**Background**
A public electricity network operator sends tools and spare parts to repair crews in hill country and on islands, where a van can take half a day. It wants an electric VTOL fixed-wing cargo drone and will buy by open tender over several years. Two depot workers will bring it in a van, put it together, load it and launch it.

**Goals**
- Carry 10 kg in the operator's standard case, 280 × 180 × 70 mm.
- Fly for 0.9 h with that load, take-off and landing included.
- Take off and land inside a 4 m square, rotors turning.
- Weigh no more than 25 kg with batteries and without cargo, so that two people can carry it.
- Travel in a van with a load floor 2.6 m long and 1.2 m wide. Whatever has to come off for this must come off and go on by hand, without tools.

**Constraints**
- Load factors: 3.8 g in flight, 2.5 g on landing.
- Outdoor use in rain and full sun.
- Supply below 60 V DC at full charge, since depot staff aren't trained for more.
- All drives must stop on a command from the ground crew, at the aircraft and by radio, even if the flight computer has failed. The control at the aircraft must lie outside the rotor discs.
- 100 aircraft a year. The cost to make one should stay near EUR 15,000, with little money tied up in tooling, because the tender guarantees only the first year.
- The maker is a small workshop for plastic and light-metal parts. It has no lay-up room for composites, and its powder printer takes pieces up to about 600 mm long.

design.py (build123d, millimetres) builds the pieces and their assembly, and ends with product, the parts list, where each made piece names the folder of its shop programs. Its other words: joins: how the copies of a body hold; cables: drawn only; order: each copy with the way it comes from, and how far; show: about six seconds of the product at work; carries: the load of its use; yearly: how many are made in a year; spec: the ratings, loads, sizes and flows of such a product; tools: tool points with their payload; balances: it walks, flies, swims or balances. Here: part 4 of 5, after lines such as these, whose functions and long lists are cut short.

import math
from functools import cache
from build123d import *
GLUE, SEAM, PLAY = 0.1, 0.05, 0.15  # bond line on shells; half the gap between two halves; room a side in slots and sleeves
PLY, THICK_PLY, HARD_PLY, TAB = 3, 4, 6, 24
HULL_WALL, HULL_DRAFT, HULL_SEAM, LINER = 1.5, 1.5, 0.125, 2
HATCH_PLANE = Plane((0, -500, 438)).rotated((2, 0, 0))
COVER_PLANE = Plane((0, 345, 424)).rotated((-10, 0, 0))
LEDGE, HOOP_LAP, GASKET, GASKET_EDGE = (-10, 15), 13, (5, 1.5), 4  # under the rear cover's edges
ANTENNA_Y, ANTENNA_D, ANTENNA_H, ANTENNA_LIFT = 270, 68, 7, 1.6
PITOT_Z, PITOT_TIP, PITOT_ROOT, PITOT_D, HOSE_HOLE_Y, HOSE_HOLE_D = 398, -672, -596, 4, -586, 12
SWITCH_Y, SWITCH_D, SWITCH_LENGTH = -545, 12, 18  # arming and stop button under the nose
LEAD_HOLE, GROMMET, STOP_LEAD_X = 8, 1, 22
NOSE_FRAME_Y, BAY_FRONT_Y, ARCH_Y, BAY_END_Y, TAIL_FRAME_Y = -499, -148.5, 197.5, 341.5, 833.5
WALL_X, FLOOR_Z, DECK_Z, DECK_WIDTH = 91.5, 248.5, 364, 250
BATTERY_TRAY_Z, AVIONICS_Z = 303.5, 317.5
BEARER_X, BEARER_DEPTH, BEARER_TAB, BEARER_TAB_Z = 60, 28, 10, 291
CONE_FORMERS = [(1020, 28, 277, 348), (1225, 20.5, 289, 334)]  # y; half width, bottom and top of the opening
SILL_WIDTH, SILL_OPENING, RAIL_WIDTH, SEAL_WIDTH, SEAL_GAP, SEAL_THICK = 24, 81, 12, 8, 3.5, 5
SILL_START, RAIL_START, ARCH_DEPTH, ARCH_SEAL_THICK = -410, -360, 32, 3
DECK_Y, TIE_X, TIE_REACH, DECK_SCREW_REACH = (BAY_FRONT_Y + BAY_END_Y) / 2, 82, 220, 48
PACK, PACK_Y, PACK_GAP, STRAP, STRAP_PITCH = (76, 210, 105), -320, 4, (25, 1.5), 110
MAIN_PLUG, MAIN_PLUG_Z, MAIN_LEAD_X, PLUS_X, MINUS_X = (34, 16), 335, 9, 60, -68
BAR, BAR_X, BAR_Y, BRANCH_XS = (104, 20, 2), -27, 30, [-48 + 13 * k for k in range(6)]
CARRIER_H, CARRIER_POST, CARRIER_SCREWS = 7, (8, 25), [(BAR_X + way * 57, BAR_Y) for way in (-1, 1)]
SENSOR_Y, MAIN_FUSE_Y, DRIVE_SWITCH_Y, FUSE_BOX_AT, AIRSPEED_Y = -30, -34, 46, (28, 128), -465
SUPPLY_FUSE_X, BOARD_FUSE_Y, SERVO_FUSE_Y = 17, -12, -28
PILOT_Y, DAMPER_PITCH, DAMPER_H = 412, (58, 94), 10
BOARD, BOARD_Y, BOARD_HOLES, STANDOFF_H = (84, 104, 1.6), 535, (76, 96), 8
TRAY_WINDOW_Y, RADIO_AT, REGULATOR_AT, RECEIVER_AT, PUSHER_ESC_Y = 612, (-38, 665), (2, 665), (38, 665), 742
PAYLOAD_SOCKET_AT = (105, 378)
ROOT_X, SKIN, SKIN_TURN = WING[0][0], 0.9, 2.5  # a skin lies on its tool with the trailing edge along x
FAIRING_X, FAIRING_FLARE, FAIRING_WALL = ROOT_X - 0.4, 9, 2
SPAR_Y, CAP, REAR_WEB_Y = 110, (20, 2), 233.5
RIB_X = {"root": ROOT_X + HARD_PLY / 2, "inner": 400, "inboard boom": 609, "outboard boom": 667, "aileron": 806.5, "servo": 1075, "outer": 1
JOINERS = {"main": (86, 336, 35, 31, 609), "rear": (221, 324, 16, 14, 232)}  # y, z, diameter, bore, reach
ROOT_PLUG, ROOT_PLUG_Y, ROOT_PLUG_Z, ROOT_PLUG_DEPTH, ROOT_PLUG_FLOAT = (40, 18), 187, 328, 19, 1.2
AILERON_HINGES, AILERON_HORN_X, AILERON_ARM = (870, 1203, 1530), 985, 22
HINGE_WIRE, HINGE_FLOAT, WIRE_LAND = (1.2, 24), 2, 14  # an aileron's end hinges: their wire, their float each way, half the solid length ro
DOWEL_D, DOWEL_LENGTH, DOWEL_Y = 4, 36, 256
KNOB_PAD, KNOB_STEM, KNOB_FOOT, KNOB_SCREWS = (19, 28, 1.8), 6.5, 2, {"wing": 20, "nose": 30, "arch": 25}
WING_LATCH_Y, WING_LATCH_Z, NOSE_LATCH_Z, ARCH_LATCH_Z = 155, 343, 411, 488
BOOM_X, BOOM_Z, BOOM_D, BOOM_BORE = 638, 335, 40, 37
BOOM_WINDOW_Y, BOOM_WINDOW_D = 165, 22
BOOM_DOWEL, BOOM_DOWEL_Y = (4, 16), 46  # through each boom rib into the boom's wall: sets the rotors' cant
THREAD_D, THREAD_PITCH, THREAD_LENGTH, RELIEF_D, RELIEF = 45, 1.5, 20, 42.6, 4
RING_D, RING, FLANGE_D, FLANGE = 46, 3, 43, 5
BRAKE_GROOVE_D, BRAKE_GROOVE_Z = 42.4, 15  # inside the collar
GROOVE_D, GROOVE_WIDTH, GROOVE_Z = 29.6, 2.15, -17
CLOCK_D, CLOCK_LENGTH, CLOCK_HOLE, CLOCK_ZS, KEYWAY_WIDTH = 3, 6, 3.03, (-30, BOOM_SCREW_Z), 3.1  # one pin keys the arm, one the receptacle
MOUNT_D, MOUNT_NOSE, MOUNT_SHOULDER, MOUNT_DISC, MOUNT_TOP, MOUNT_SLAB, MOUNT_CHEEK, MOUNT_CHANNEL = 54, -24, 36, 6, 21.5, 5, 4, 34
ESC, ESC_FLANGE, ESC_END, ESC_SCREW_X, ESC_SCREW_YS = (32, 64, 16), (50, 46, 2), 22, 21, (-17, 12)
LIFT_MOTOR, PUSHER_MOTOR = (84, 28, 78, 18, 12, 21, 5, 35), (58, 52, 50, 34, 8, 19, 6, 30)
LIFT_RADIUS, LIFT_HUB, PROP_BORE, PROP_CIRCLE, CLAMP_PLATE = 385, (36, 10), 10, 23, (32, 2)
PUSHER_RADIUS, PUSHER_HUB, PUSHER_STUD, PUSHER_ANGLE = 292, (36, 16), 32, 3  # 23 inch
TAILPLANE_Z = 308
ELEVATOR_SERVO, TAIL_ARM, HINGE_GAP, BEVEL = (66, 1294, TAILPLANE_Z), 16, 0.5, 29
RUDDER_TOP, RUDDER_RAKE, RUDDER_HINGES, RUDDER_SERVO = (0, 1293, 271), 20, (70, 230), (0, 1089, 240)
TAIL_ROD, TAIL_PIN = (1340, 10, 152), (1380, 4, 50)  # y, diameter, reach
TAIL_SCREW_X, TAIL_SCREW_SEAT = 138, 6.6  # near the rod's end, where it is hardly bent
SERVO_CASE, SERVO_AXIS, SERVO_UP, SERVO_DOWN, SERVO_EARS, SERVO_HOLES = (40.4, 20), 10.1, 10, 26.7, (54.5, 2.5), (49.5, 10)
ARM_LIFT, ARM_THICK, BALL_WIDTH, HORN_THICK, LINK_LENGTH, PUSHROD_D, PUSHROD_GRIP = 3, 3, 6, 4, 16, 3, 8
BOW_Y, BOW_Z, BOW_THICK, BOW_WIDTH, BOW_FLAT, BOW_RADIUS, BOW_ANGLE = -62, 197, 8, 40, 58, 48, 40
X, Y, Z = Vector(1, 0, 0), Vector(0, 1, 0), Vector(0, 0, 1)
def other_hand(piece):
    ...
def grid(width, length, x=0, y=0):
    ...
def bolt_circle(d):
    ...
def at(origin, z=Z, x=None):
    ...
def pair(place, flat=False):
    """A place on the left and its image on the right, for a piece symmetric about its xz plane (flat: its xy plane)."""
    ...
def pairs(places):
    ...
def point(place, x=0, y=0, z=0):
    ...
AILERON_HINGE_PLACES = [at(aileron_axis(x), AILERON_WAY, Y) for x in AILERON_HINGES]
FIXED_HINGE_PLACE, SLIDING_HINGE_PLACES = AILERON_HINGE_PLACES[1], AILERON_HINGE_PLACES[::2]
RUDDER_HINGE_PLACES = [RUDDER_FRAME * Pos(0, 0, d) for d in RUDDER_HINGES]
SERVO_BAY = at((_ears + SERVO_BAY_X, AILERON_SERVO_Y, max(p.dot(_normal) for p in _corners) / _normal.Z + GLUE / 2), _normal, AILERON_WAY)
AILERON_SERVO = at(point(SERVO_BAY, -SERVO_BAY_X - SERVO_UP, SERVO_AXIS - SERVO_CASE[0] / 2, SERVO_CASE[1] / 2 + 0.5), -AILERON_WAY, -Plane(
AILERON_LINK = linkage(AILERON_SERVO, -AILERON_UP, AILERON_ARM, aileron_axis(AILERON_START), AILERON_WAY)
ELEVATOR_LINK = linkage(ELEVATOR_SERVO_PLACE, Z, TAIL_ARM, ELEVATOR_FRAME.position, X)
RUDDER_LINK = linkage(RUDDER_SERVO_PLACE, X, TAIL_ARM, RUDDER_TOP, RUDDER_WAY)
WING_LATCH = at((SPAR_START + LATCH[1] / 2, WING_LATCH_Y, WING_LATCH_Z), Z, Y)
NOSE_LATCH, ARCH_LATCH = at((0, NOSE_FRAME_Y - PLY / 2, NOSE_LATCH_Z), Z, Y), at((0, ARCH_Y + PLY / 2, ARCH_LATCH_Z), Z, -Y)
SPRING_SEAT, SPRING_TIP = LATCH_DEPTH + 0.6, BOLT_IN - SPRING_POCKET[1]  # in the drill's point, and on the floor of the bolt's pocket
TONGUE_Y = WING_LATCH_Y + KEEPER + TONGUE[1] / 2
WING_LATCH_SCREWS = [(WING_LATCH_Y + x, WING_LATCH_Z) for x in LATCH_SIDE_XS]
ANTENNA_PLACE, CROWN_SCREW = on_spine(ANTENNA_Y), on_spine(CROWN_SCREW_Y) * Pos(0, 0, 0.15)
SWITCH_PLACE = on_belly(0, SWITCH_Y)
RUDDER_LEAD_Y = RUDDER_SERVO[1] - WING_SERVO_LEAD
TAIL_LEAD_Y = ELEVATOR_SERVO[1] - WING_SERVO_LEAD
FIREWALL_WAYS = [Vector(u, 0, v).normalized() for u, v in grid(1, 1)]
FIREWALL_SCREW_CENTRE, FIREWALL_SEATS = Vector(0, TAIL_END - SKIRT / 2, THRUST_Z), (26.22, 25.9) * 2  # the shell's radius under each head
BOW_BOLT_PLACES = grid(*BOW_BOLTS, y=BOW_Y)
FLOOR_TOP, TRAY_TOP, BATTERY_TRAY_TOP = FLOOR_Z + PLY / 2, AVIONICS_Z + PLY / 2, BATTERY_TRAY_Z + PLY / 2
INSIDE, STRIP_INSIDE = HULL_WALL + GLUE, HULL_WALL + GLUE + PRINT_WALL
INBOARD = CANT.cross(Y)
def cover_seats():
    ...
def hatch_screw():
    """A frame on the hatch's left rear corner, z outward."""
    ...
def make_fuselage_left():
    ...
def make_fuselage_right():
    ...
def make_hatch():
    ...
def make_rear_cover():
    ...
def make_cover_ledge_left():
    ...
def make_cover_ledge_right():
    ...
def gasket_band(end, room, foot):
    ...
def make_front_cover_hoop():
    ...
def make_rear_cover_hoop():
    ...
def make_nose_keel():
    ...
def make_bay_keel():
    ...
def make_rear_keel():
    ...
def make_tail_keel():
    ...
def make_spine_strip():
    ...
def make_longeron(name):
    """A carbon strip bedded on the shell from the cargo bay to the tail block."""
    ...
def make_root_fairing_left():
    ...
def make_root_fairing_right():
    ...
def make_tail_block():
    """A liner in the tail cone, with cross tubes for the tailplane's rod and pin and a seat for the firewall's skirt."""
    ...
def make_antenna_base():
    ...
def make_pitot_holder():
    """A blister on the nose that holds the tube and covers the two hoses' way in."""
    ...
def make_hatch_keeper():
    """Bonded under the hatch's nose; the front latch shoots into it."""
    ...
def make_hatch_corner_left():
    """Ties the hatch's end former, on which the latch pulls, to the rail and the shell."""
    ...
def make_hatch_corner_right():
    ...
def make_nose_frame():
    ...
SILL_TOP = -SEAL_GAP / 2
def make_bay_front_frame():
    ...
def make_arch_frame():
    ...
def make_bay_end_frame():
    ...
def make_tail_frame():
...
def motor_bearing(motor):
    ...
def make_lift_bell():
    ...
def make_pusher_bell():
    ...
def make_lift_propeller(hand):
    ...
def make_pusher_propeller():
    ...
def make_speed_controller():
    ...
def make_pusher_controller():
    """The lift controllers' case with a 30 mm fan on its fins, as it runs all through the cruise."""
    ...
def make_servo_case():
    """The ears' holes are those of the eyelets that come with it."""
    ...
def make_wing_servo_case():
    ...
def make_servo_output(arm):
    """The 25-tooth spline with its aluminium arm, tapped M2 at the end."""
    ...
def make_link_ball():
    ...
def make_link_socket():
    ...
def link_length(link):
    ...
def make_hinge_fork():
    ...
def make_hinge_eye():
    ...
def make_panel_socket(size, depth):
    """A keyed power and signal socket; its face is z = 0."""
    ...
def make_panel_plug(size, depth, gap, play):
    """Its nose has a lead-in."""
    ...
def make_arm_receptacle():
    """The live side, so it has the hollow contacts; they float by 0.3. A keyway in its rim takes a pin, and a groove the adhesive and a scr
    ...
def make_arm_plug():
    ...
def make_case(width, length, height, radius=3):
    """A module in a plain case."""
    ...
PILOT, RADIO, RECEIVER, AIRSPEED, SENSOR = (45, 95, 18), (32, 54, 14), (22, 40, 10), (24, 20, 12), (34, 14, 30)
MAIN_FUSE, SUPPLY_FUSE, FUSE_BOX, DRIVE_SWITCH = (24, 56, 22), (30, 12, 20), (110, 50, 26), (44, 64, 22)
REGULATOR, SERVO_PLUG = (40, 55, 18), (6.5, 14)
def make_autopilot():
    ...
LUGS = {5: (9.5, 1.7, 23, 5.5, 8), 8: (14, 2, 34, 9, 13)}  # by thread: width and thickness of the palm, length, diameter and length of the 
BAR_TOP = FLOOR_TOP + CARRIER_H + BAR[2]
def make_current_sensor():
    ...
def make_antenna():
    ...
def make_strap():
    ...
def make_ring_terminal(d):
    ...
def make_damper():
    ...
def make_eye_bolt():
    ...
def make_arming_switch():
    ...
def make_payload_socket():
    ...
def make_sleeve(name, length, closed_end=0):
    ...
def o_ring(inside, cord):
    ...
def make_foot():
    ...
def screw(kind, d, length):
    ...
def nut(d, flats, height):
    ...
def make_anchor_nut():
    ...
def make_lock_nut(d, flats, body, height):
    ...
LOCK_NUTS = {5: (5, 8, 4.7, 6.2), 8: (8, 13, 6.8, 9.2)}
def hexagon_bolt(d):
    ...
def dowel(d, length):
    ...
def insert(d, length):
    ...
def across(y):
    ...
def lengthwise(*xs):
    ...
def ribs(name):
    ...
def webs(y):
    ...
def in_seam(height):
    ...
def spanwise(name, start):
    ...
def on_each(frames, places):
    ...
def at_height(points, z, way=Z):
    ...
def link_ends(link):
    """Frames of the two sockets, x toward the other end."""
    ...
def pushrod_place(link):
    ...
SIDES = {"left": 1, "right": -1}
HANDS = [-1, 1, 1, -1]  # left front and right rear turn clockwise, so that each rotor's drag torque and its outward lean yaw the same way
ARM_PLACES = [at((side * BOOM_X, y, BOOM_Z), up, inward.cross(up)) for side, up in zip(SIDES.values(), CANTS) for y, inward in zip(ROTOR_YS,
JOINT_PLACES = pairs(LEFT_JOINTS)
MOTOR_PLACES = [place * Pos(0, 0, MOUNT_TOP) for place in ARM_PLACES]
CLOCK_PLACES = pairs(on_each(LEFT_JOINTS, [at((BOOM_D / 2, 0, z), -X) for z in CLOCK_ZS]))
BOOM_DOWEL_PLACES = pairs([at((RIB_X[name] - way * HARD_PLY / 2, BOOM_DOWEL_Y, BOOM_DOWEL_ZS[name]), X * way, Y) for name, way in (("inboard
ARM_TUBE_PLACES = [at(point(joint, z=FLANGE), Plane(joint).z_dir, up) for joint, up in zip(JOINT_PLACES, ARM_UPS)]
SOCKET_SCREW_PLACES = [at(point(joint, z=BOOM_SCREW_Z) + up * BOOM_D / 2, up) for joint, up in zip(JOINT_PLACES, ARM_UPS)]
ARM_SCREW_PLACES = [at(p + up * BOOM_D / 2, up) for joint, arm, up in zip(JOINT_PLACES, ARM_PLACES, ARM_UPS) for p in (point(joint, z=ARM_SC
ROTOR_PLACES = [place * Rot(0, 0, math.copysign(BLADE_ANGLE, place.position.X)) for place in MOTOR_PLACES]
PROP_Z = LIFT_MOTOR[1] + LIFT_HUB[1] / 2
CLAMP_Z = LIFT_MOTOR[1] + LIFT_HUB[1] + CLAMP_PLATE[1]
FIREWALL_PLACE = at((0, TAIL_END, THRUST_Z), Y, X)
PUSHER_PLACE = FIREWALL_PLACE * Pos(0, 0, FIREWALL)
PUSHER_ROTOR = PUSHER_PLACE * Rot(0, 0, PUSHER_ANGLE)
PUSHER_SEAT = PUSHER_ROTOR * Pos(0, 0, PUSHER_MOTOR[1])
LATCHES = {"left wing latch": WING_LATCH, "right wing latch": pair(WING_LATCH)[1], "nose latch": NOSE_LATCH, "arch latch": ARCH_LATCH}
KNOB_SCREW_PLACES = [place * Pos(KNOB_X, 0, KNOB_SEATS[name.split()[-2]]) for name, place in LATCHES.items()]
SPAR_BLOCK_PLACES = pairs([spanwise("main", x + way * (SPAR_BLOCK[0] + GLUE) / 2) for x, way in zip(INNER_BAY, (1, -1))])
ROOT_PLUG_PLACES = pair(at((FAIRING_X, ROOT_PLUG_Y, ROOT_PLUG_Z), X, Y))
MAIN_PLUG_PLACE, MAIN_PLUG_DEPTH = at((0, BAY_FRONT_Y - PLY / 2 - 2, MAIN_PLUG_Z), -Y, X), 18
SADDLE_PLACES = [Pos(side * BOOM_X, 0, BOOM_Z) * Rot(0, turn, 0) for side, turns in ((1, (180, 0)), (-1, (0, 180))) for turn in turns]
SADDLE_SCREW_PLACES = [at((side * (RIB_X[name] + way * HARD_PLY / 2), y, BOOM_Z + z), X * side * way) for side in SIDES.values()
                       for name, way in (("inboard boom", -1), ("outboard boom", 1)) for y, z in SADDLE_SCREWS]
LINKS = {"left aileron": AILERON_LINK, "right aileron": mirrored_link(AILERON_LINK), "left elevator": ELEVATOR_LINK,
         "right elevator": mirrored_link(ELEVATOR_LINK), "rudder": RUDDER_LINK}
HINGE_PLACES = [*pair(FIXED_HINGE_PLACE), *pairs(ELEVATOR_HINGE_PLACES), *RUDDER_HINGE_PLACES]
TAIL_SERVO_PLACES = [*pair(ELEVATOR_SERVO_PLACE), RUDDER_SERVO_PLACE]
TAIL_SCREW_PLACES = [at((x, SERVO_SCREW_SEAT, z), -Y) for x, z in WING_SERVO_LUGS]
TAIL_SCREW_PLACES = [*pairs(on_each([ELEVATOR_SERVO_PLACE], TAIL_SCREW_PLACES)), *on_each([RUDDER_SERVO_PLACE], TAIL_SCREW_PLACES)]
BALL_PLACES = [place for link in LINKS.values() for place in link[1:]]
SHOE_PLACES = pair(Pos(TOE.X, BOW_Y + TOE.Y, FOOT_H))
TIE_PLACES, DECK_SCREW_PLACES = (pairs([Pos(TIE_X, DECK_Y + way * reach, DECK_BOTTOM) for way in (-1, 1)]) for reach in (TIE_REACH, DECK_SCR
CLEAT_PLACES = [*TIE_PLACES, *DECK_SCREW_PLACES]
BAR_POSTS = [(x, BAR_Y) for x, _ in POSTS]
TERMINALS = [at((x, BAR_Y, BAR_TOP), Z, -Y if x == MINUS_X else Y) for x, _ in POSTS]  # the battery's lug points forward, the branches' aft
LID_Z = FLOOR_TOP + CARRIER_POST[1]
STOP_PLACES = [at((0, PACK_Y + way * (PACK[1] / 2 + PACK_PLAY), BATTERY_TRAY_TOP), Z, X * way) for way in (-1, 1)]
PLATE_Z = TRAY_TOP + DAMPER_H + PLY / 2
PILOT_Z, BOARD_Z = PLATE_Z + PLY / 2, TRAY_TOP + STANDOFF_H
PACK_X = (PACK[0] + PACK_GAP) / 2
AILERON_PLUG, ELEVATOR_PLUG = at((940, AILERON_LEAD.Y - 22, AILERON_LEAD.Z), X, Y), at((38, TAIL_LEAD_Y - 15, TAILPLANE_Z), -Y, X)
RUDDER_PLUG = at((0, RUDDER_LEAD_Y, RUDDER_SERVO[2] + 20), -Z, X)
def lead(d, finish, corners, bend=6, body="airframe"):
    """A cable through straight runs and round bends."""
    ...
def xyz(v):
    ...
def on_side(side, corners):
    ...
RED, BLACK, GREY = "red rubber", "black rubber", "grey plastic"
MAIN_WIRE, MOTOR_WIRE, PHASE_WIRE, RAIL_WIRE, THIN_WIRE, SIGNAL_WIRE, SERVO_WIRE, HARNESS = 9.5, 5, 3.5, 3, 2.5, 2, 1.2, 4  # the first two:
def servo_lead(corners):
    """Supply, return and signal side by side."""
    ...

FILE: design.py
def autopilot_leads():
    flank, front, z = PILOT[0] / 2, PILOT_Y - PILOT[1] / 2, PILOT_Z + 10

    def aft(lane):
        x, y = 46 + 6 * lane, PILOT_Y + 12 - 12 * lane
        return [(flank, y, z), (x, y, z), (x, 585, z)]

    elevator = [*aft(2), (58, 690, z), (15, 815, z - 4), (15, 1270, TAILPLANE_Z), (8, TAIL_LEAD_Y, TAILPLANE_Z), point(ELEVATOR_PLUG, z=-15), ELEVATOR_PLUG.position]
    loop = [point(ELEVATOR_PLUG, *spot) for spot in ((0, 0, SERVO_PLUG[1]), (0, 0, 26), (11, 0, 26), (11, 0, -15))] + [(ELEVATOR_SERVO[0], TAIL_LEAD_Y, TAILPLANE_Z)]
    rudder = [*aft(0), (22, TRAY_WINDOW_Y, z), (22, TRAY_WINDOW_Y, 288), (22, 790, 288), (0, 900, 283), (0, 1050, 283),
              (11, 1090, 285), (11, 1160, 285), (0, 1160, 285), (0, RUDDER_LEAD_Y, 285), RUDDER_PLUG.position]
    servos = [elevator, on_side(-1, elevator), loop, on_side(-1, loop), rudder, [point(RUDDER_PLUG, z=SERVO_PLUG[1]), (0, RUDDER_LEAD_Y, RUDDER_SERVO[2])]]
    pusher = [*aft(0), (12, 625, z), (0, PUSHER_ESC_Y - 7, z), (0, PUSHER_ESC_Y - 7, TRAY_TOP + ESC_FLANGE[2])]
    radios = [on_side(math.copysign(1, x), [*aft(1), (46, y - case[1] / 2 - 16, TRAY_TOP + 6), (46, y - case[1] / 2, TRAY_TOP + 6)]) for (x, y), case in ((RADIO_AT, RADIO), (RECEIVER_AT, RECEIVER))]
    antenna = [point(ANTENNA_PLACE, z=ANTENNA_LIFT), (0, ANTENNA_Y, 470), (0, 325, 432), (0, front + 10, 432), (0, front + 10, PILOT_Z + PILOT[2])]
    airspeed = [(0, AIRSPEED_Y + AIRSPEED[1] / 2, BATTERY_TRAY_Z - 8), (0, AIRSPEED_Y + 50, BATTERY_TRAY_Z - 8), (36, -200, 276), (36, -130, 276), (30, -60, 298), (30, 240, 298),
                (6, 305, PILOT_Z + 5), (6, front, PILOT_Z + 5)]
    return [*(core for corners in servos for core in servo_lead(corners)), lead(THIN_WIRE, GREY, antenna),
            *(lead(SIGNAL_WIRE, GREY, corners) for corners in (on_side(-1, pusher), *radios, on_side(-1, airspeed))),
            *(lead(2.5, "clear", [(x, PITOT_ROOT, PITOT_Z), (x, -555, PITOT_Z), (x, -520, BATTERY_TRAY_Z - 8), (x, AIRSPEED_Y - AIRSPEED[1] / 2, BATTERY_TRAY_Z - 8)])
              for x in (-1.3, 1.3))]  # hoses for total and static pressure


if __name__ == "__main__":
    housing, bolt, spring, hinge_fork, hinge_eye = make_latch_housing(), make_latch_bolt(), make_latch_spring(), make_hinge_fork(), make_hinge_eye()
    socket, spigot, collar, mount, pod_top, pod_bottom = make_arm_socket(), make_arm_spigot(), make_arm_collar(), make_motor_mount(), make_pod_top(), make_pod_bottom()
    lift_base, lift_stator, lift_bearing, lift_bell = motor_base(LIFT_MOTOR), motor_stator(LIFT_MOTOR), motor_bearing(LIFT_MOTOR), make_lift_bell()
    controller, propellers = make_speed_controller(), {hand: make_lift_propeller(hand) for hand in (1, -1)}
    assembly = Compound(children=[
        Pos() * make_fuselage_left(),  # Fuselage left-1
        Pos() * make_fuselage_right(),  # Fuselage right-1
        HATCH_PLANE.location * make_hatch(),  # Hatch-1
        COVER_PLANE.location * make_rear_cover(),  # Rear cover-1
        Pos() * make_cover_ledge_left(),  # Cover ledge left-1
        Pos() * make_cover_ledge_right(),  # Cover ledge right-1
        Pos() * make_front_cover_hoop(),  # Front cover hoop-1
        Pos() * make_rear_cover_hoop(),  # Rear cover hoop-1
        Pos() * gasket_band("front", 0, LEDGE[1] + GLUE),  # Front cover gasket-1
        Pos() * gasket_band("rear", 0, LEDGE[1] + GLUE),  # Rear cover gasket-1
        *[place * Pos(0, 0, -INSIDE - 0.2) * insert(3, 5.7) for place in cover_seats()],  # Cover insert
        *[place * screw("ISO7380", 3, 8) for place in cover_seats()],  # Cover screw, locking patch
        Pos() * make_nose_keel(),  # Nose keel-1
        Pos() * make_bay_keel(),  # Bay keel-1
        Pos() * make_rear_keel(),  # Rear keel-1
        Pos() * make_tail_keel(),  # Tail keel-1
        Pos() * make_spine_strip(),  # Spine strip-1
        Pos() * make_longeron("upper"),  # Upper longeron left-1
        Pos() * make_longeron("lower"),  # Lower longeron left-1
        Pos() * other_hand(make_longeron("upper")),  # Upper longeron right-1
        Pos() * other_hand(make_longeron("lower")),  # Lower longeron right-1
        Pos() * make_root_fairing_left(),  # Root fairing left-1
        Pos() * make_root_fairing_right(),  # Root fairing right-1
        Pos() * make_tail_block(),  # Tail block-1
        Pos() * make_antenna_base(),  # Antenna base-1
        Pos() * make_pitot_holder(),  # Pitot holder-1
        Pos() * make_hatch_keeper(),  # Hatch keeper-1
        Pos() * make_hatch_corner_left(),  # Hatch corner left-1
        Pos() * make_hatch_corner_right(),  # Hatch corner right-1
        *[place * screw("TAPPING", 2.9, 9.5) for place in pair(hatch_screw())],  # Hatch screw
        across(NOSE_FRAME_Y) * make_nose_frame(),  # Nose frame-1
        across(BAY_FRONT_Y) * make_bay_front_frame(),  # Bay front frame-1
        across(ARCH_Y) * make_arch_frame(),  # Arch frame-1
        across(BAY_END_Y) * make_bay_end_frame(),  # Bay end frame-1
        across(TAIL_FRAME_Y) * make_tail_frame(),  # Tail frame-1
        across(CONE_FORMERS[0][0]) * make_front_cone_former(),  # Front cone former-1
        across(CONE_FORMERS[1][0]) * make_rear_cone_former(),  # Rear cone former-1
        across(FORMER_YS[0]) * make_hatch_former(),  # Hatch former-1
        across(FORMER_YS[1]) * make_hatch_end_former(),  # Hatch end former-1
        *[place * make_bay_wall() for place in lengthwise(WALL_X, -WALL_X)],  # Bay wall

        Pos(0, 0, FLOOR_Z) * make_belly_floor(),  # Belly floor-1
        *[Pos(0, DECK_Y, DECK_Z) * Rot(0, 0, turn) * make_cargo_deck() for turn in (180, 0)],  # Cargo deck
        Pos(0, 0, BATTERY_TRAY_Z) * make_battery_tray(),  # Battery tray-1
        *[place * make_battery_stop() for place in STOP_PLACES],  # Battery stop
        *[place * make_tray_bearer() for place in lengthwise(BEARER_X, -BEARER_X)],  # Tray bearer
        Pos(0, 0, AVIONICS_Z) * make_avionics_tray(),  # Avionics tray-1
        *[line * at((0, 0, AVIONICS_Z - PLY / 2), X, Y) * make_avionics_bearer() for line in BEARER_LINES],  # Avionics bearer
        Pos(0, PILOT_Y, PLATE_Z) * make_autopilot_plate(),  # Autopilot plate-1
        *[place * make_sill() for place in in_seam(SILL_TOP - PLY / 2)],  # Sill
        *[place * make_hatch_rail() for place in in_seam(RAIL_TOP - PLY / 2)],  # Hatch rail
        *[place * make_hatch_seal() for place in in_seam((SEAL_GAP - SEAL_THICK) / 2)],  # Hatch seal
        across(ARCH_Y - (PLY + ARCH_SEAL_THICK) / 2) * make_arch_seal(),  # Arch seal-1
        *[place * make_deck_cleat() for place in CLEAT_PLACES],  # Deck cleat
        *[place * insert(4, 8) for place in CLEAT_PLACES],  # Deck insert
        *[place * Pos(0, 0, THICK_PLY) * make_eye_bolt() for place in TIE_PLACES],  # Tie-down
        *[place * Pos(0, 0, THICK_PLY) * screw("ISO7380", 4, 10) for place in DECK_SCREW_PLACES],  # Deck screw, locking patch

        Pos(0, BOW_Y, BOW_Z) * make_leg_bow(),  # Leg bow-1
        Pos() * make_leg_saddle(),  # Leg saddle-1
        Pos() * make_leg_block(),  # Leg block-1
        *[place * screw("ISO4762", 4, 50) for place in at_height(BOW_BOLT_PLACES, BOW_Z, -Z)],  # Leg bolt, thread lock
        *[place * nut(4, 7, 3.2) for place in at_height(BOW_BOLT_PLACES, LEG_NUT_Z)],  # Leg nut
        *[place * make_leg_shoe() for place in SHOE_PLACES],  # Leg shoe
        *[place * make_foot() for place in SHOE_PLACES],  # Foot

        *[place * housing for place in LATCHES.values()],  # Latch housing
        *[place * bolt for place in LATCHES.values()],  # Latch bolt
        *[place * at((-SPRING_SEAT, 0, 0), X) * spring for place in LATCHES.values()],  # Latch spring
        *[place * make_wing_latch_knob() for place in pair(WING_LATCH)],  # Wing latch knob
        NOSE_LATCH * make_nose_latch_knob(),  # Nose latch knob-1
        ARCH_LATCH * make_arch_latch_knob(),  # Arch latch knob-1
        *[place * screw("ISO7380", 3, KNOB_SCREWS["wing"]) for place in KNOB_SCREW_PLACES[:2]],  # Wing knob screw, thread lock
        KNOB_SCREW_PLACES[2] * screw("ISO7380", 3, KNOB_SCREWS["nose"]),  # Nose knob screw, thread lock-1
        KNOB_SCREW_PLACES[3] * screw("ISO7380", 3, KNOB_SCREWS["arch"]),  # Arch knob screw, thread lock-1
        *[place * screw("ISO7380", 3, 10) for place in pairs([at((ROOT_X, y, z), -X) for y, z in WING_LATCH_SCREWS])],  # Wing latch screw, thread lock
        *[place * screw("ISO7380", 3, 8) for place in on_each([NOSE_LATCH, ARCH_LATCH], [at(start + X * PLY, X) for start, _ in latch_threads()[:2]])],  # Hatch latch screw, thread lock
        *[place * make_wing_tongue() for place in pair(at((WING_LATCH.position.X, TONGUE_Y, WING_LATCH_Z), Y, X))],  # Wing tongue
        spanwise("main", -FAIRING_X) * make_sleeve("main", 2 * FAIRING_X),  # Main centre sleeve-1
        spanwise("rear", -FAIRING_X) * make_sleeve("rear", 2 * FAIRING_X),  # Rear centre sleeve-1
        *[place * make_sleeve("main", JOINERS["main"][4] + PLY - ROOT_X, PLY - 0.2) for place in pair(spanwise("main", ROOT_X))],  # Main wing sleeve
        *[place * make_spar_block() for place in SPAR_BLOCK_PLACES],  # Spar block
        *[place * make_rear_joiner_seat() for place in pair(spanwise("rear", ROOT_X))],  # Rear joiner seat
        spanwise("main", -JOINERS["main"][4]) * tube(*JOINERS["main"][2:4], 2 * JOINERS["main"][4]),  # Main joiner-1
        spanwise("rear", -JOINERS["rear"][4]) * tube(*JOINERS["rear"][2:4], 2 * JOINERS["rear"][4]),  # Rear joiner-1

        Rot(0, 0, -SKIN_TURN) * make_upper_wing_skin_left(),  # Upper wing skin left-1
        Rot(0, 0, -SKIN_TURN) * make_lower_wing_skin_left(),  # Lower wing skin left-1
        Rot(0, 0, SKIN_TURN) * make_upper_wing_skin_right(),  # Upper wing skin right-1
        Rot(0, 0, SKIN_TURN) * make_lower_wing_skin_right(),  # Lower wing skin right-1
        *[place * make_root_rib() for place in ribs("root")],  # Root rib
        *[place * make_inner_rib() for place in ribs("inner")],  # Inner rib
        *[place * make_inboard_boom_rib() for place in ribs("inboard boom")],  # Inboard boom rib
        *[place * make_outboard_boom_rib() for place in ribs("outboard boom")],  # Outboard boom rib
        *[place * make_aileron_rib() for place in ribs("aileron")],  # Aileron rib
        *[place * make_servo_rib() for place in ribs("servo")],  # Servo rib
        *[place * make_outer_rib() for place in ribs("outer")],  # Outer rib
        *[place * make_tip_rib() for place in ribs("tip")],  # Tip rib
        *[place * make_inner_main_web() for place in webs(SPAR_Y)],  # Inner main web
        *[place * make_outer_main_web() for place in webs(SPAR_Y)],  # Outer main web
        *[place * make_inner_rear_web() for place in webs(REAR_WEB_Y)],  # Inner rear web
        *[place * make_outer_rear_web() for place in webs(REAR_WEB_Y)],  # Outer rear web
        *[place * make_spar_cap() for place in pairs([cap_place(-1), cap_place(1)])],  # Spar cap
        *[place * make_stringer("inner") for place in pairs(stringer_places("inner"))],  # Inner stringer
        *[place * make_stringer("outer") for place in pairs(stringer_places("outer"))],  # Outer stringer
        *[place * make_stringer("short") for place in pairs(stringer_places("short"))],  # Short stringer
        *[place * make_stringer("tip") for place in pairs(stringer_places("tip"))],  # Tip stringer
        Pos() * make_inner_nose_strip_left(),  # Inner nose strip left-1
        Pos() * make_middle_nose_strip_left(),  # Middle nose strip left-1
        Pos() * make_outer_nose_strip_left(),  # Outer nose strip left-1
        Pos() * make_inner_nose_strip_right(),  # Inner nose strip right-1
        Pos() * make_middle_nose_strip_right(),  # Middle nose strip right-1
        Pos() * make_outer_nose_strip_right(),  # Outer nose strip right-1
        *[place * make_hinge_block() for place in pairs(AILERON_HINGE_PLACES)],  # Hinge block
        *[place * make_boom_saddle() for place in SADDLE_PLACES],  # Boom saddle
        *[place * screw("TAPPING", 2.9, 13) for place in SADDLE_SCREW_PLACES],  # Saddle screw
        *[place * make_boom_centre() for place in pair(at((BOOM_X, CENTRE_START, BOOM_Z), Y, INBOARD))],  # Boom centre
        *[place * dowel(*BOOM_DOWEL) for place in BOOM_DOWEL_PLACES],  # Boom dowel
        *[place * grommet(BOOM_WINDOW_D) for place in pair(at((BOOM_X, BOOM_WINDOW_Y, BOOM_Z), Y, INBOARD))],  # Large grommet
        *[place * grommet(LEAD_HOLE) for place in pair(at((BOOM_X, BOOM_WINDOW_Y, BOOM_Z), Y, -INBOARD))],  # Small grommet
        Pos() * make_front_cuff_left(),  # Front cuff left-1
        Pos() * make_front_cuff_right(),  # Front cuff right-1
        Pos() * make_rear_cuff_left(),  # Rear cuff left-1
        Pos() * make_rear_cuff_right(),  # Rear cuff right-1

        Pos() * make_inner_aileron_left(),  # Inner aileron left-1
        Pos() * make_outer_aileron_left(),  # Outer aileron left-1
        Pos() * make_inner_aileron_right(),  # Inner aileron right-1
        Pos() * make_outer_aileron_right(),  # Outer aileron right-1
        *[place * tube(DOWEL_D, 0, DOWEL_LENGTH) for place in pair(dowel_place())],  # Aileron dowel
        *[place * make_servo_frame() for place in pair(SERVO_BAY)],  # Servo frame
        *[place * make_aileron_servo_cover() for place in pair(SERVO_BAY)],  # Aileron servo cover
        *[place * screw("TAPPING", 2.2, 6.5) for place in on_each(pair(SERVO_BAY), at_height(BAY_SCREWS, -COVER_THICK, -Z))],  # Servo cover screw
        *[place * make_servo_case() for place in pair(AILERON_SERVO)],  # Aileron servo
        *[place * make_servo_output(AILERON_ARM) for place in pair(AILERON_LINK[0])],  # Aileron servo arm
        *[place * screw("TAPPING", 2.9, 9.5) for place in on_each(pair(AILERON_SERVO), at_height(grid(*SERVO_HOLES, x=SERVO_AXIS - SERVO_CASE[0] / 2), SERVO_EARS[1] - SERVO_UP))],  # Servo ear screw
        *[place * hinge_fork for place in HINGE_PLACES],  # Hinge fork
        *[place * hinge_eye for place in HINGE_PLACES],  # Hinge eye
        *[place * Rot(0, 0, 180) * hinge_eye for place in pairs(SLIDING_HINGE_PLACES)],  # Wire hinge eye
        *[place * Pos(0, 0, -HINGE_WIRE[1] / 2) * tube(HINGE_WIRE[0], 0, HINGE_WIRE[1]) for place in pairs(SLIDING_HINGE_PLACES)],  # Hinge wire
        *[place * make_link_ball() for place in BALL_PLACES],  # Link ball
        *[place * make_link_socket() for link in LINKS.values() for place in link_ends(link)],  # Link socket
        *[place * Pos(0, 0, BALL_WIDTH / 2) * screw("ISO4762", 2, 10) for place in BALL_PLACES],  # Link screw, thread lock
        *[link[2] * Pos(0, 0, -BALL_WIDTH / 2) * insert(2, HORN_THICK) for link in LINKS.values()],  # Horn insert
        *[place * tube(PUSHROD_D, 0, link_length(AILERON_LINK)) for place in pair(pushrod_place(AILERON_LINK))],  # Aileron pushrod
        *[place * tube(PUSHROD_D, 0, link_length(ELEVATOR_LINK)) for place in pair(pushrod_place(ELEVATOR_LINK))],  # Elevator pushrod
        pushrod_place(RUDDER_LINK) * tube(PUSHROD_D, 0, link_length(RUDDER_LINK)),  # Rudder pushrod-1

        Pos() * make_tailplane_left(),  # Tailplane left-1
        Pos() * make_tailplane_right(),  # Tailplane right-1
        Pos() * make_elevator_left(),  # Elevator left-1
        Pos() * make_elevator_right(),  # Elevator right-1
        Pos() * make_elevator_servo_cover_left(),  # Elevator servo cover left-1
        Pos() * make_elevator_servo_cover_right(),  # Elevator servo cover right-1
        Pos() * make_upper_fin(),  # Upper fin-1
        Pos() * make_ventral_fin(),  # Ventral fin-1
        Pos() * make_rudder(),  # Rudder-1
        Pos() * make_rudder_servo_cover(),  # Rudder servo cover-1
        Pos() * make_wear_shoe(),  # Wear shoe-1
        Pos(0, TAIL_ROD[0], TAILPLANE_Z) * make_tail_rod(),  # Tail rod-1
        at((-TAIL_PIN[2], TAIL_PIN[0], TAILPLANE_Z), X) * tube(TAIL_PIN[1], 0, 2 * TAIL_PIN[2]),  # Tail pin-1
        *[place * screw("ISO7380", 3, 8) for place in pair(at((TAIL_SCREW_X, TAIL_ROD[0], TAILPLANE_Z - TAIL_SCREW_SEAT), -Z))],  # Tailplane screw, locking patch
        *[place * make_wing_servo_case() for place in TAIL_SERVO_PLACES],  # Tail servo
        *[link[0] * make_servo_output(TAIL_ARM) for link in list(LINKS.values())[2:]],  # Tail servo arm
        *[place * screw("TAPPING", 2.2, 9.5) for place in TAIL_SCREW_PLACES],  # Tail servo screw
        *[place * tube(SERVO_PLUG[0], 0, SERVO_PLUG[1]) for place in (*pair(AILERON_PLUG), *pair(ELEVATOR_PLUG), RUDDER_PLUG)],  # Servo plug

        *[place * socket for place in JOINT_PLACES],  # Arm socket
        *[place * spigot for place in JOINT_PLACES],  # Arm spigot
        *[place * collar for place in JOINT_PLACES],  # Arm collar
        *[place * Pos(0, 0, GROOVE_Z) * o_ring(29.5, 1.5) for place in JOINT_PLACES],  # O-ring
        *[place * Pos(0, 0, BRAKE_GROOVE_Z) * o_ring(BOOM_D, 1.5) for place in JOINT_PLACES],  # Collar O-ring
        *[place * dowel(CLOCK_D, CLOCK_LENGTH) for place in CLOCK_PLACES],  # Clocking pin
        *[place * screw("ISO7380", 3, 4) for place in (*SOCKET_SCREW_PLACES, *ARM_SCREW_PLACES)],  # Clocking screw, thread lock
        *[place * make_arm_receptacle() for place in JOINT_PLACES],  # Arm receptacle
        *[place * make_arm_plug() for place in JOINT_PLACES],  # Arm plug
        *[place * make_arm_tube(ARM_LENGTHS[0]) for place in ARM_TUBE_PLACES[::2]],  # Front arm
        *[place * make_arm_tube(ARM_LENGTHS[1]) for place in ARM_TUBE_PLACES[1::2]],  # Rear arm
        *[place * mount for place in ARM_PLACES],  # Motor mount
        *[place * pod_top for place in ARM_PLACES],  # Pod top
        *[place * pod_bottom for place in ARM_PLACES],  # Pod bottom
        *[place * controller for place in ARM_PLACES],  # Lift speed controller
        *[place * screw("ISO4762", 3, 6) for place in on_each(ARM_PLACES, at_height(ESC_HOLES[:2], MOUNT_CHEEK - ESC_FLANGE[2], -Z))],  # Controller screw, thread lock
        *[place * screw("ISO4762", 3, 10) for place in on_each(ARM_PLACES, at_height(ESC_HOLES[2:], POD_SCREW_SEAT, -Z))],  # Pod screw, thread lock
        *[place * lift_base for place in MOTOR_PLACES],  # Lift motor base
        *[place * lift_stator for place in MOTOR_PLACES],  # Lift motor stator
        *[place * Pos(0, 0, z) * lift_bearing for place in MOTOR_PLACES for z in bearing_seats(LIFT_MOTOR)],  # Lift motor bearing
        *[place * lift_bell for place in ROTOR_PLACES],  # Lift motor rotor
        *[place * screw("ISO4762", 4, 10) for place in on_each(ARM_PLACES, at_height(bolt_circle(LIFT_MOTOR[-1]), MOUNT_CEILING, -Z))],  # Motor screw, thread lock
        *[place * Pos(0, 0, PROP_Z) * propellers[1] for place, hand in zip(ROTOR_PLACES, HANDS) if hand > 0],  # Lift propeller CCW
        *[place * Pos(0, 0, PROP_Z) * propellers[-1] for place, hand in zip(ROTOR_PLACES, HANDS) if hand < 0],  # Lift propeller CW
        *[place * Pos(0, 0, CLAMP_Z - CLAMP_PLATE[1] / 2) * make_clamp_plate() for place in ROTOR_PLACES],  # Clamp plate
        *[place * screw("ISO4762", 3, 16) for place in on_each(ROTOR_PLACES, at_height(bolt_circle(PROP_CIRCLE), CLAMP_Z))],  # Hub screw, thread lock

        FIREWALL_PLACE * make_firewall(),  # Firewall-1
        *[at(FIREWALL_SCREW_CENTRE + way * seat, way) * screw("ISO7380", 3, 8) for way, seat in zip(FIREWALL_WAYS, FIREWALL_SEATS)],  # Firewall screw, locking patch
        PUSHER_PLACE * motor_base(PUSHER_MOTOR),  # Pusher motor base-1
        PUSHER_PLACE * motor_stator(PUSHER_MOTOR),  # Pusher motor stator-1
        *[PUSHER_PLACE * Pos(0, 0, z) * motor_bearing(PUSHER_MOTOR) for z in bearing_seats(PUSHER_MOTOR)],  # Pusher motor bearing
        PUSHER_ROTOR * make_pusher_bell(),  # Pusher motor rotor-1
        *[FIREWALL_PLACE * place * screw("ISO4762", 4, 8) for place in at_height(bolt_circle(PUSHER_MOTOR[-1]), 0, -Z)],  # Pusher screw, thread lock
        PUSHER_SEAT * at((0, 0, PUSHER_HUB[1] / 2), -Z, X) * make_pusher_propeller(),  # Pusher propeller-1
        PUSHER_SEAT * Pos(0, 0, PUSHER_HUB[1]) * tube(16, 8.4, 1.6),  # Pusher washer-1
        PUSHER_SEAT * Pos(0, 0, PUSHER_HUB[1] + 1.6) * make_lock_nut(*LOCK_NUTS[8]),  # Pusher nut-1
        PUSHER_SEAT * make_spinner(),  # Spinner-1
        PUSHER_SEAT * Pos(0, 0, SPINNER_SEAT) * screw("ISO4762", 3, 12),  # Spinner screw, thread lock-1
        PUSHER_ESC * make_pusher_controller(),  # Pusher speed controller-1
        *[PUSHER_ESC * place * screw("ISO4762", 3, 10) for place in at_height(ESC_HOLES, MOUNT_CHEEK)],  # Tray screw
        *[PUSHER_ESC * place * make_anchor_nut() for place in at_height(ESC_HOLES, MOUNT_CHEEK - ESC_FLANGE[2] - PLY, -Z)],  # Tray nut

        *[Pos(x, PACK_Y, BATTERY_TRAY_TOP) * make_case(*PACK) for x in (PACK_X, -PACK_X)],  # Battery
        *[Pos(0, PACK_Y + y, BATTERY_TRAY_Z + PACK[2] / 2) * make_strap() for y in (-STRAP_PITCH / 2, STRAP_PITCH / 2)],  # Battery strap
        MAIN_PLUG_PLACE * make_panel_socket(MAIN_PLUG, MAIN_PLUG_DEPTH),  # Main socket-1
        MAIN_PLUG_PLACE * make_panel_plug(MAIN_PLUG, MAIN_PLUG_DEPTH, 0, -0.02),  # Main plug-1
        *[place * make_panel_socket(ROOT_PLUG, ROOT_PLUG_DEPTH) for place in ROOT_PLUG_PLACES],  # Root socket
        *[place * make_panel_plug(ROOT_PLUG, ROOT_PLUG_DEPTH, ROOT_X - FAIRING_X, ROOT_PLUG_FLOAT) for place in ROOT_PLUG_PLACES],  # Root plug
        Pos(0, 0, FLOOR_TOP) * make_bar_carrier(),  # Bar carrier-1
        *[place * screw("TAPPING", 2.9, 9.5) for place in (*at_height(CARRIER_SCREWS, FLOOR_TOP - PLY, -Z), *at_height(CARRIER_SCREWS, LID_Z + PLY))],  # Carrier screw
        at_height(BAR_POSTS, BAR_TOP - BAR[2], -Z)[0] * hexagon_bolt(8),  # Main post-1
        *[place * hexagon_bolt(5) for place in at_height(BAR_POSTS[1:], BAR_TOP - BAR[2], -Z)],  # Branch post
        Pos(BAR_X, BAR_Y, BAR_TOP - BAR[2] / 2) * make_bus_bar(),  # Bus bar-1
        TERMINALS[0] * make_ring_terminal(8),  # Large terminal-1
        *[place * make_ring_terminal(5) for place in TERMINALS[1:]],  # Small terminal
        TERMINALS[0] * Pos(0, 0, LUGS[8][1]) * make_lock_nut(*LOCK_NUTS[8]),  # Main post nut-1
        *[place * Pos(0, 0, LUGS[5][1]) * make_lock_nut(*LOCK_NUTS[5]) for place in TERMINALS[1:]],  # Branch post nut
        Pos(0, 0, LID_Z + PLY / 2) * make_bar_lid(),  # Bar lid-1
        Pos(MINUS_X, SENSOR_Y, FLOOR_TOP) * make_current_sensor(),  # Current sensor-1
        Pos(PLUS_X, MAIN_FUSE_Y, FLOOR_TOP) * make_case(*MAIN_FUSE),  # Main fuse-1
        Pos(PLUS_X, DRIVE_SWITCH_Y, FLOOR_TOP) * make_case(*DRIVE_SWITCH),  # Drive switch-1
        Pos(*FUSE_BOX_AT, FLOOR_TOP) * make_case(*FUSE_BOX),  # Fuse box-1
        Pos(SUPPLY_FUSE_X, BOARD_FUSE_Y, FLOOR_TOP) * make_case(*SUPPLY_FUSE),  # Board fuse-1
        Pos(SUPPLY_FUSE_X, SERVO_FUSE_Y, FLOOR_TOP) * make_case(*SUPPLY_FUSE),  # Servo fuse-1
        SWITCH_PLACE * make_arming_switch(),  # Arming switch-1
        SWITCH_PLACE * Pos(0, 0, STRIP_INSIDE + 0.4) * nut(SWITCH_D, 14, 2),  # Switch nut-1
        at((PAYLOAD_SOCKET_AT[0], BAY_END_Y - PLY / 2, PAYLOAD_SOCKET_AT[1]), -Y) * make_payload_socket(),  # Payload socket-1
        *[place * make_damper() for place in at_height(DAMPERS, TRAY_TOP)],  # Damper
        *[place * nut(4, 7, 3.2) for place in (*at_height(DAMPERS, TRAY_TOP - PLY, -Z), *at_height(DAMPERS, PILOT_Z))],  # Damper nut, thread lock
        Pos(0, PILOT_Y, PILOT_Z) * make_autopilot(),  # Autopilot-1
        *[place * nut(3, 5.5, STANDOFF_H) for place in at_height(BOARD_POSTS, TRAY_TOP)],  # Standoff
        *[place * screw("ISO7380", 3, 6) for place in (*at_height(BOARD_POSTS, TRAY_TOP - PLY, -Z), *at_height(BOARD_POSTS, BOARD_Z + BOARD[2]))],  # Board screw, thread lock
        Pos(0, BOARD_Y, BOARD_Z) * make_power_board(),  # Power board-1
        Pos(*RADIO_AT, TRAY_TOP) * make_case(*RADIO),  # Telemetry radio-1
        Pos(*RECEIVER_AT, TRAY_TOP) * make_case(*RECEIVER),  # Receiver-1
        Pos(*REGULATOR_AT, TRAY_TOP) * make_case(*REGULATOR),  # Servo regulator-1
        at((0, AIRSPEED_Y, BATTERY_TRAY_TOP - PLY), -Z, X) * make_case(*AIRSPEED),  # Airspeed sensor-1
        ANTENNA_PLACE * Pos(0, 0, ANTENNA_LIFT) * make_antenna(),  # Satellite antenna-1
        at((0, PITOT_TIP, PITOT_Z), Y) * tube(PITOT_D, 2, PITOT_ROOT - PITOT_TIP),  # Pitot tube-1
    ])


# ---------------------------------------------------------------- the product

def copies(name, *numbers):
    return [f"{name}-{n}" for n in numbers or (1,)]


def share(name, k, count=1):
    """The k-th set of so many copies, counted from 0."""
    return copies(name, *range(k * count + 1, (k + 1) * count + 1))


def one(name, k=0):
    return f"{name}-{k + 1}"


def handed(*names):
    return [f"{name} {side}" for name in names for side in SIDES]


def joined(firsts, seconds, how="glue"):
    return [[a, b, how] for a in firsts for b in seconds]


def put(names, way=None, travel=80, **more):
    return {"put": [names] if isinstance(names, str) else names, **({"from": xyz(way), "travel": travel} if way is not None else {}), **more}


def group(name, steps, way=None, travel=80, **more):
    """Built aside, then put in."""
    return [{"group": name, "steps": steps}, put("@" + name, way, travel, **more)]


def up(place):
    return Plane(place).z_dir


def thread(male, d, pitch, start, end):
    return {"male": male, "d": d, "pitch": pitch, "from": xyz(start), "to": xyz(end)}


def bought(name, finish, material, grams, threads=None):
    return {"bought": name, "finish": finish, "material": material, "grams": grams, **({"threads": threads} if threads else {})}

MADE = {
    ("ASA", "white plastic"): [*handed("Fuselage", "Upper wing skin", "Lower wing skin"), "Hatch", "Rear cover"],
    ("PA12", "white paint"): [*handed("Root fairing", "Front cuff", "Rear cuff", "Inner aileron", "Outer aileron", "Tailplane", "Elevator", "Elevator servo cover"), "Upper fin", "Ventral fin", "Rudder",
                              "Rudder servo cover", "Aileron servo cover", "Antenna base", "Pitot holder", "Pod top", "Pod bottom", "Leg saddle", "Leg shoe",
                              "Wing latch knob", "Nose latch knob", "Arch latch knob"],
    ("PA12", "white plastic"): [*handed("Cover ledge", "Hatch corner", "Inner nose strip", "Middle nose strip", "Outer nose strip"), "Front cover hoop", "Rear cover hoop",
                                "Nose keel", "Bay keel", "Rear keel", "Tail keel", "Spine strip", "Tail block", "Hatch keeper", "Deck cleat", "Battery stop", "Leg block",
                                "Boom saddle", "Spar block", "Rear joiner seat", "Hinge block", "Servo frame", "Wear shoe", "Bar carrier"],
    ("PA12", "black paint"): ["Spinner"],
    ("plywood", "birch"): ["Nose frame", "Bay front frame", "Arch frame", "Bay end frame", "Tail frame", "Hatch former", "Hatch end former", "Bay wall", "Belly floor", "Cargo deck",
                           "Front cone former", "Rear cone former", "Battery tray", "Tray bearer", "Avionics tray", "Autopilot plate", "Sill", "Hatch rail", *(f"{name.capitalize()} rib" for name in RIB_X),
                           "Inner main web", "Outer main web", "Inner rear web", "Outer rear web", "Bar lid", "Avionics bearer"],
    ("foam", "dark grey rubber"): ["Hatch seal", "Arch seal"],
    ("aluminium 7075-T6", "white paint"): ["Leg bow"],
    ("aluminium 6061-T6", "white paint"): ["Boom centre"],
    ("aluminium 6061-T6", "aluminium"): ["Arm socket", "Arm spigot", "Motor mount", "Firewall", "Latch housing", "Tail rod", "Wing tongue"],
    ("aluminium 6061-T6", "black anodised"): ["Arm collar", "Clamp plate"],
    ("stainless steel 304", "stainless steel"): ["Latch spring"],
    ("stainless steel 304", "dark grey paint"): ["Latch bolt"],
    ("copper", "tin"): ["Bus bar"],
    ("FR4", "green plastic"): ["Power board"],
}
STANDARD = {
    "ISO4762 M2x10": ["Link screw, thread lock"], "ISO4762 M3x6": ["Controller screw, thread lock"], "ISO4762 M3x10": ["Pod screw, thread lock", "Tray screw"], "ISO4762 M3x12": ["Spinner screw, thread lock"],
    "ISO4762 M3x16": ["Hub screw, thread lock"], "ISO4762 M4x8": ["Pusher screw, thread lock"], "ISO4762 M4x10": ["Motor screw, thread lock"], "ISO4762 M4x50": ["Leg bolt, thread lock"],
    "ISO7380 M3x4": ["Clocking screw, thread lock"], "ISO7380 M3x6": ["Board screw, thread lock"], "ISO7380 M3x10": ["Wing latch screw, thread lock"],
    "ISO7380 M3x8": ["Cover screw, locking patch", "Hatch latch screw, thread lock", "Tailplane screw, locking patch", "Firewall screw, locking patch"], "ISO7380 M4x10": ["Deck screw, locking patch"],
    **{f"ISO7380 M3x{length}": [f"{name.capitalize()} knob screw, thread lock"] for name, length in KNOB_SCREWS.items()}, "ISO4017 M8x16": ["Main post"], "ISO4017 M5x12": ["Branch post"],
    "TAPPING 2.2x6.5": ["Servo cover screw"], "TAPPING 2.2x9.5": ["Tail servo screw"], "TAPPING 2.9x9.5": ["Servo ear screw", "Carrier screw", "Hatch screw"], "TAPPING 2.9x13": ["Saddle screw"],
    "ISO4032 M4": ["Leg nut", "Damper nut, thread lock"], "ISO7040 M8": ["Pusher nut", "Main post nut"], "ISO7040 M5": ["Branch post nut"], "ISO7089 M8": ["Pusher washer"],
    "INSERT M2x4": ["Horn insert"], "INSERT M3x5.7": ["Cover insert"], "INSERT M4x8": ["Deck insert"], "ISO2338 3x6": ["Clocking pin"], "ISO2338 4x16": ["Boom dowel"],
    "ORING 29.5x1.5": ["O-ring"], "ORING 40x1.5": ["Collar O-ring"], "FOOT 20x3": ["Foot"],
}
LIFT_UNIT, PUSHER_UNIT = "brushless outrunner motor 7818, 110 rpm/V, 44.4 V, 3000 W", "brushless outrunner motor 5034, 160 rpm/V, 44.4 V, 2800 W, with Hall index"
AILERON_UNIT, TAIL_UNIT = "hobby servo standard 60 g, digital, 180 deg, 2 N m, with potentiometer", "wing servo 10 mm, digital, 7.4 V, 1 N m, with potentiometer"
CONTROLLER, HINGE_UNIT, LINK_UNIT = "brushless speed controller 12S, 100 A, isolated input", "nylon pin hinge 3 mm", "ball link M2"
BLACK_METAL = "black paint"


def motor_threads(motor):
    return [thread(False, 4, 0.7, (x, y, 0), (x, y, 6)) for x, y in bolt_circle(motor[-1])]


def arm_thread(arm):
    return [thread(False, 2, 0.4, (arm, 0, ARM_LIFT + ARM_THICK), (arm, 0, ARM_LIFT))]


SHAFT_END = PUSHER_MOTOR[1] + PUSHER_STUD
UNITS = {
    "Lift motor base": bought(LIFT_UNIT, BLACK_METAL, "aluminium", 60, motor_threads(LIFT_MOTOR)),
    "Lift motor stator": bought(LIFT_UNIT, "copper", "copper", 308),
    "Lift motor bearing": bought(LIFT_UNIT, "steel", "steel", 6),
    "Lift motor rotor": bought(LIFT_UNIT, BLACK_METAL, "aluminium", 160, [thread(False, 3, 0.5, (x, y, LIFT_MOTOR[1]), (x, y, LIFT_MOTOR[1] - 4)) for x, y in bolt_circle(PROP_CIRCLE)]),
    "Pusher motor base": bought(PUSHER_UNIT, BLACK_METAL, "aluminium", 50, motor_threads(PUSHER_MOTOR)),
    "Pusher motor stator": bought(PUSHER_UNIT, "copper", "copper", 290),
    "Pusher motor bearing": bought(PUSHER_UNIT, "steel", "steel", 7),
    "Pusher motor rotor": bought(PUSHER_UNIT, BLACK_METAL, "steel", 190, [thread(True, 8, 1.25, (0, 0, SHAFT_END), (0, 0, PUSHER_MOTOR[1] + PUSHER_HUB[1])),
                                                                          thread(False, 3, 0.5, (0, 0, SHAFT_END), (0, 0, SHAFT_END - 8))]),
    "Lift propeller CCW": bought("carbon propeller 30 x 10 inch, CCW", "black plastic", "carbon fibre", 110),
    "Lift propeller CW": bought("carbon propeller 30 x 10 inch, CW", "black plastic", "carbon fibre", 110),
    "Pusher propeller": bought("carbon pusher propeller 23 x 12 inch", "black plastic", "carbon fibre", 70),
    "Lift speed controller": bought(CONTROLLER, BLACK_METAL, "aluminium", 85),
    "Pusher speed controller": bought(CONTROLLER + ", with fan and propeller parking", BLACK_METAL, "aluminium", 95),
    "Tray nut": bought("self-locking anchor nut M3, for bonding", "stainless steel", "stainless steel", 0.8, [thread(False, 3, 0.5, (0, 0, 0), (0, 0, 3.6))]),
    "Servo plug": bought("in-line locking plug and socket, 3 poles, 4 A", "black plastic", "PA6", 1),
    "Main fuse": bought("bolt-down fuse 200 A, 58 V, in its covered holder", "black plastic", "PBT-GF30", 45),
    "Board fuse": bought("blade fuse 7.5 A, 58 V, in its covered holder", "black plastic", "PBT-GF30", 8),
    "Servo fuse": bought("blade fuse 5 A, 58 V, in its covered holder", "black plastic", "PBT-GF30", 8),
    "Fuse box": bought("covered fuse box, one M8 inlet, five bolt-down fuses 60 A, 58 V", "black plastic", "PBT-GF30", 140),
    "Drive switch": bought("solid-state DC switch 60 V, 300 A, with soft start and enable loop", BLACK_METAL, "aluminium", 80),
    "Servo regulator": bought("servo regulator 12S to 7.4 V, 20 A, with backup input", BLACK_METAL, "aluminium", 74),
    "Aileron servo": bought(AILERON_UNIT, "black plastic", "PA6-GF30", 56),
    "Aileron servo arm": bought(AILERON_UNIT, BLACK_METAL, "aluminium", 4, arm_thread(AILERON_ARM)),
    "Tail servo": bought(TAIL_UNIT, BLACK_METAL, "aluminium", 25),
    "Tail servo arm": bought(TAIL_UNIT, BLACK_METAL, "aluminium", 3, arm_thread(TAIL_ARM)),
    "Hinge fork": bought(HINGE_UNIT, "white plastic", "PA6", 0.2),
    "Hinge eye": bought(HINGE_UNIT, "white plastic", "PA6", 0.2),
    "Wire hinge eye": bought("nylon hinge eye 3 mm, for a 1.2 wire", "white plastic", "PA6", 0.2),
    "Hinge wire": bought("straight stainless spring wire 1.2 x 24, EN 10270-3", "stainless steel", "stainless steel", 0.2),
    "Link ball": bought(LINK_UNIT, "stainless steel", "stainless steel", 0.4),
    "Link socket": bought(LINK_UNIT, "black plastic", "PA6", 0.3),
    "Aileron pushrod": bought("carbon rod 3, aileron length", "black plastic", "carbon fibre", 0.8),
    "Elevator pushrod": bought("carbon rod 3, elevator length", "black plastic", "carbon fibre", 1),
    "Rudder pushrod": bought("carbon rod 3, rudder length", "white paint", "carbon fibre", 2.2),
    "Aileron dowel": bought("carbon rod 4 x 36", "black plastic", "carbon fibre", 0.7),
    "Tail pin": bought("carbon rod 4 x 100", "black plastic", "carbon fibre", 2),
    "Spar cap": bought("pultruded carbon strip 20 x 2", "black plastic", "carbon fibre", 87),
    **{f"{kind.capitalize()} stringer": bought(f"pultruded carbon strip 4 x 1, {stringer_length(kind):.0f} long", "black plastic", "carbon fibre", round(0.0062 * stringer_length(kind), 1)) for kind in STRINGERS},
    **{name: bought(f"pultruded carbon strip 10 x 1, for the {name.lower()}", "black plastic", "carbon fibre", 15) for name in handed("Upper longeron", "Lower longeron")},
    "Front cover gasket": bought("EPDM foam tape 5 x 1.5, long", "dark grey rubber", "foam", 0.3),
    "Rear cover gasket": bought("EPDM foam tape 5 x 1.5, short", "dark grey rubber", "foam", 0.2),
    "Main joiner": bought("carbon tube 35 x 31", "black plastic", "carbon fibre", 392),
    "Rear joiner": bought("carbon tube 16 x 14", "black plastic", "carbon fibre", 34),
    "Main centre sleeve": bought("carbon joiner sleeve 37 x 35.1", "black plastic", "carbon fibre", 62),
    "Rear centre sleeve": bought("carbon joiner sleeve 18 x 16.1", "black plastic", "carbon fibre", 30),
    "Main wing sleeve": bought("carbon joiner sleeve 37 x 35.1, one end closed", "black plastic", "carbon fibre", 75),
    "Front arm": bought("carbon tube 40 x 37, 429 long, drilled", "white paint", "carbon fibre", 121),
    "Rear arm": bought("carbon tube 40 x 37, 333 long, drilled", "white paint", "carbon fibre", 94),
    "Arm receptacle": bought("keyed round receptacle, two 80 A and two signal contacts, floating", "black plastic", "PA6", 16),
    "Arm plug": bought("keyed round plug, two 80 A and two signal contacts", "black plastic", "PA6", 12),
    "Root socket": bought("keyed blind-mating socket, four 80 A and eight signal contacts, floating", "black plastic", "PA6", 22),
    "Root plug": bought("keyed blind-mating plug, four 80 A and eight signal contacts", "black plastic", "PA6", 24),
    "Main socket": bought("anti-spark battery socket, 300 A peak", "black plastic", "PA6", 24),
    "Main plug": bought("anti-spark battery plug, 300 A peak", "black plastic", "PA6", 26),
    "Battery": bought("lithium battery pack 6S, 22.2 V, 32 Ah, with protection board and thermistor", "dark grey plastic", "PVC", 3500),
    "Battery strap": bought("hook-and-loop battery strap 25 mm", "black fabric", "fabric", 14),
    "Large terminal": bought("ring terminal M8, 25 mm2", "tin", "copper", 7),
    "Small terminal": bought("ring terminal M5, 6 mm2", "tin", "copper", 2.3),
    "Current sensor": bought("Hall current sensor 300 A", "blue plastic", "PBT-GF30", 30),
    "Arming switch": bought("sealed latching push button M12, 5 V", "black plastic", "PA6", 6, [thread(True, SWITCH_D, 1, (0, 0, SWITCH_LENGTH - 4), (0, 0, HULL_WALL))]),
    "Switch nut": bought("panel nut M12x1", "nickel", "brass", 1, [thread(False, SWITCH_D, 1, (0, 0, 0), (0, 0, 2))]),
    "Large grommet": bought("EPDM edge grommet, bore 22", "black rubber", "rubber", 0.3),
    "Small grommet": bought("EPDM edge grommet, bore 8", "black rubber", "rubber", 0.1),
    "Payload socket": bought("circular panel socket M12, 12 V, 2 A", "nickel", "brass", 12),
    "Damper": bought("silicone gel mount 10 x 10 M4, 1 N/mm, two studs 8 mm", "black rubber", "silicone", 4,
                     [thread(True, 4, 0.7, (0, 0, 0), (0, 0, -8)), thread(True, 4, 0.7, (0, 0, DAMPER_H), (0, 0, DAMPER_H + 8))]),
    "Standoff": bought("hexagon standoff M3x8", "nickel", "brass", 1.2, [thread(False, 3, 0.5, (0, 0, 0), (0, 0, STANDOFF_H))]),
    "Tie-down": bought("eye bolt M4 x 11", "stainless steel", "stainless steel", 8, [thread(True, 4, 0.7, (0, 0, 0), (0, 0, -11))]),
    "Autopilot": bought("autopilot with triple inertial sensor and barometer, 5 V", "dark grey plastic", "ABS", 75),
    "Telemetry radio": bought("telemetry radio module 900 MHz with built-in antenna, 5 V", "grey plastic", "ABS", 30),
    "Receiver": bought("pilot receiver 2.4 GHz with built-in antenna, 5 V", "black plastic", "ABS", 12),
    "Airspeed sensor": bought("differential pressure airspeed sensor, 5 V", "black plastic", "ABS", 8),
    "Satellite antenna": bought("GNSS antenna with receiver and compass, 5 V", "white plastic", "ASA", 40),
    "Pitot tube": bought("pitot-static tube 4 x 76", "dark grey paint", "aluminium", 3),
}
PIECES = {**{name: {"folder": name.lower().replace(" ", "_"), "material": material, "finish": finish} for (material, finish), names in MADE.items() for name in names},
          **{name: {"bought": size} for size, names in STANDARD.items() for name in names}, **UNITS}
PIECES["Arm socket"]["threads"] = [thread(True, THREAD_D, THREAD_PITCH, (0, 0, 0), (0, 0, RELIEF - THREAD_LENGTH))]
PIECES["Arm collar"]["threads"] = [thread(False, THREAD_D, THREAD_PITCH, (0, 0, COLLAR_START), (0, 0, FLANGE - RELIEF))]

HALVES, FRAMES = [one(name) for name in handed("Fuselage")], [one(f"{name} frame") for name in ("Nose", "Bay front", "Arch", "Bay end", "Tail")]
CONE, BEARERS, DECKS = [one(f"{end} cone former") for end in ("Front", "Rear")], share("Tray bearer", 0, 2), share("Cargo deck", 0, 2)
WALLS, SLEEVES = share("Bay wall", 0, 2), [one("Main centre sleeve"), one("Rear centre sleeve")]
PROPELLERS = [one(f"Lift propeller {'CCW' if hand > 0 else 'CW'}", k // 2) for k, hand in enumerate(HANDS)]
ARM_TUBES = [one(name, k) for k in (0, 1) for name in ("Front arm", "Rear arm")]
# Each control surface: its pieces, pin hinges, servo, servo arm, pushrod, hinge frame and travel
SURFACES = {
    **{f"{side} aileron": ([one(f"Inner aileron {side}"), one(f"Outer aileron {side}")], (k + 1,), one("Aileron servo", k), one("Aileron servo arm", k),
                           one("Aileron pushrod", k), pair(AILERON_HINGE_PLACES[0])[k], 20) for k, side in enumerate(SIDES)},
    **{f"{side} elevator": ([one(f"Elevator {side}")], range(3 * k + 3, 3 * k + 6), one("Tail servo", k), one("Tail servo arm", k),
                            one("Elevator pushrod", k), HINGE_PLACES[3 * k + 2], 25) for k, side in enumerate(SIDES)},
    "rudder": ([one("Rudder")], (9, 10), one("Tail servo", 2), one("Tail servo arm", 2), one("Rudder pushrod"), RUDDER_HINGE_PLACES[0], 25),
}
CORNERS = [one(name) for name in handed("Hatch corner")]
HATCH = [one("Hatch"), one("Hatch keeper"), one("Hatch former"), one("Hatch end former"), *share("Hatch rail", 0, 2), *share("Hatch seal", 0, 2)]
KEELS, HOOPS = [one(f"{name} keel") for name in ("Nose", "Bay", "Rear", "Tail")], [one(f"{end} cover hoop") for end in ("Front", "Rear")]
GASKETS, POST_BOLTS = [one(f"{end} cover gasket") for end in ("Front", "Rear")], [one("Main post"), *share("Branch post", 0, 6)]
ON_FLOOR = [one(name) for name in ("Current sensor", "Main fuse", "Drive switch", "Fuse box", "Board fuse", "Servo fuse")]
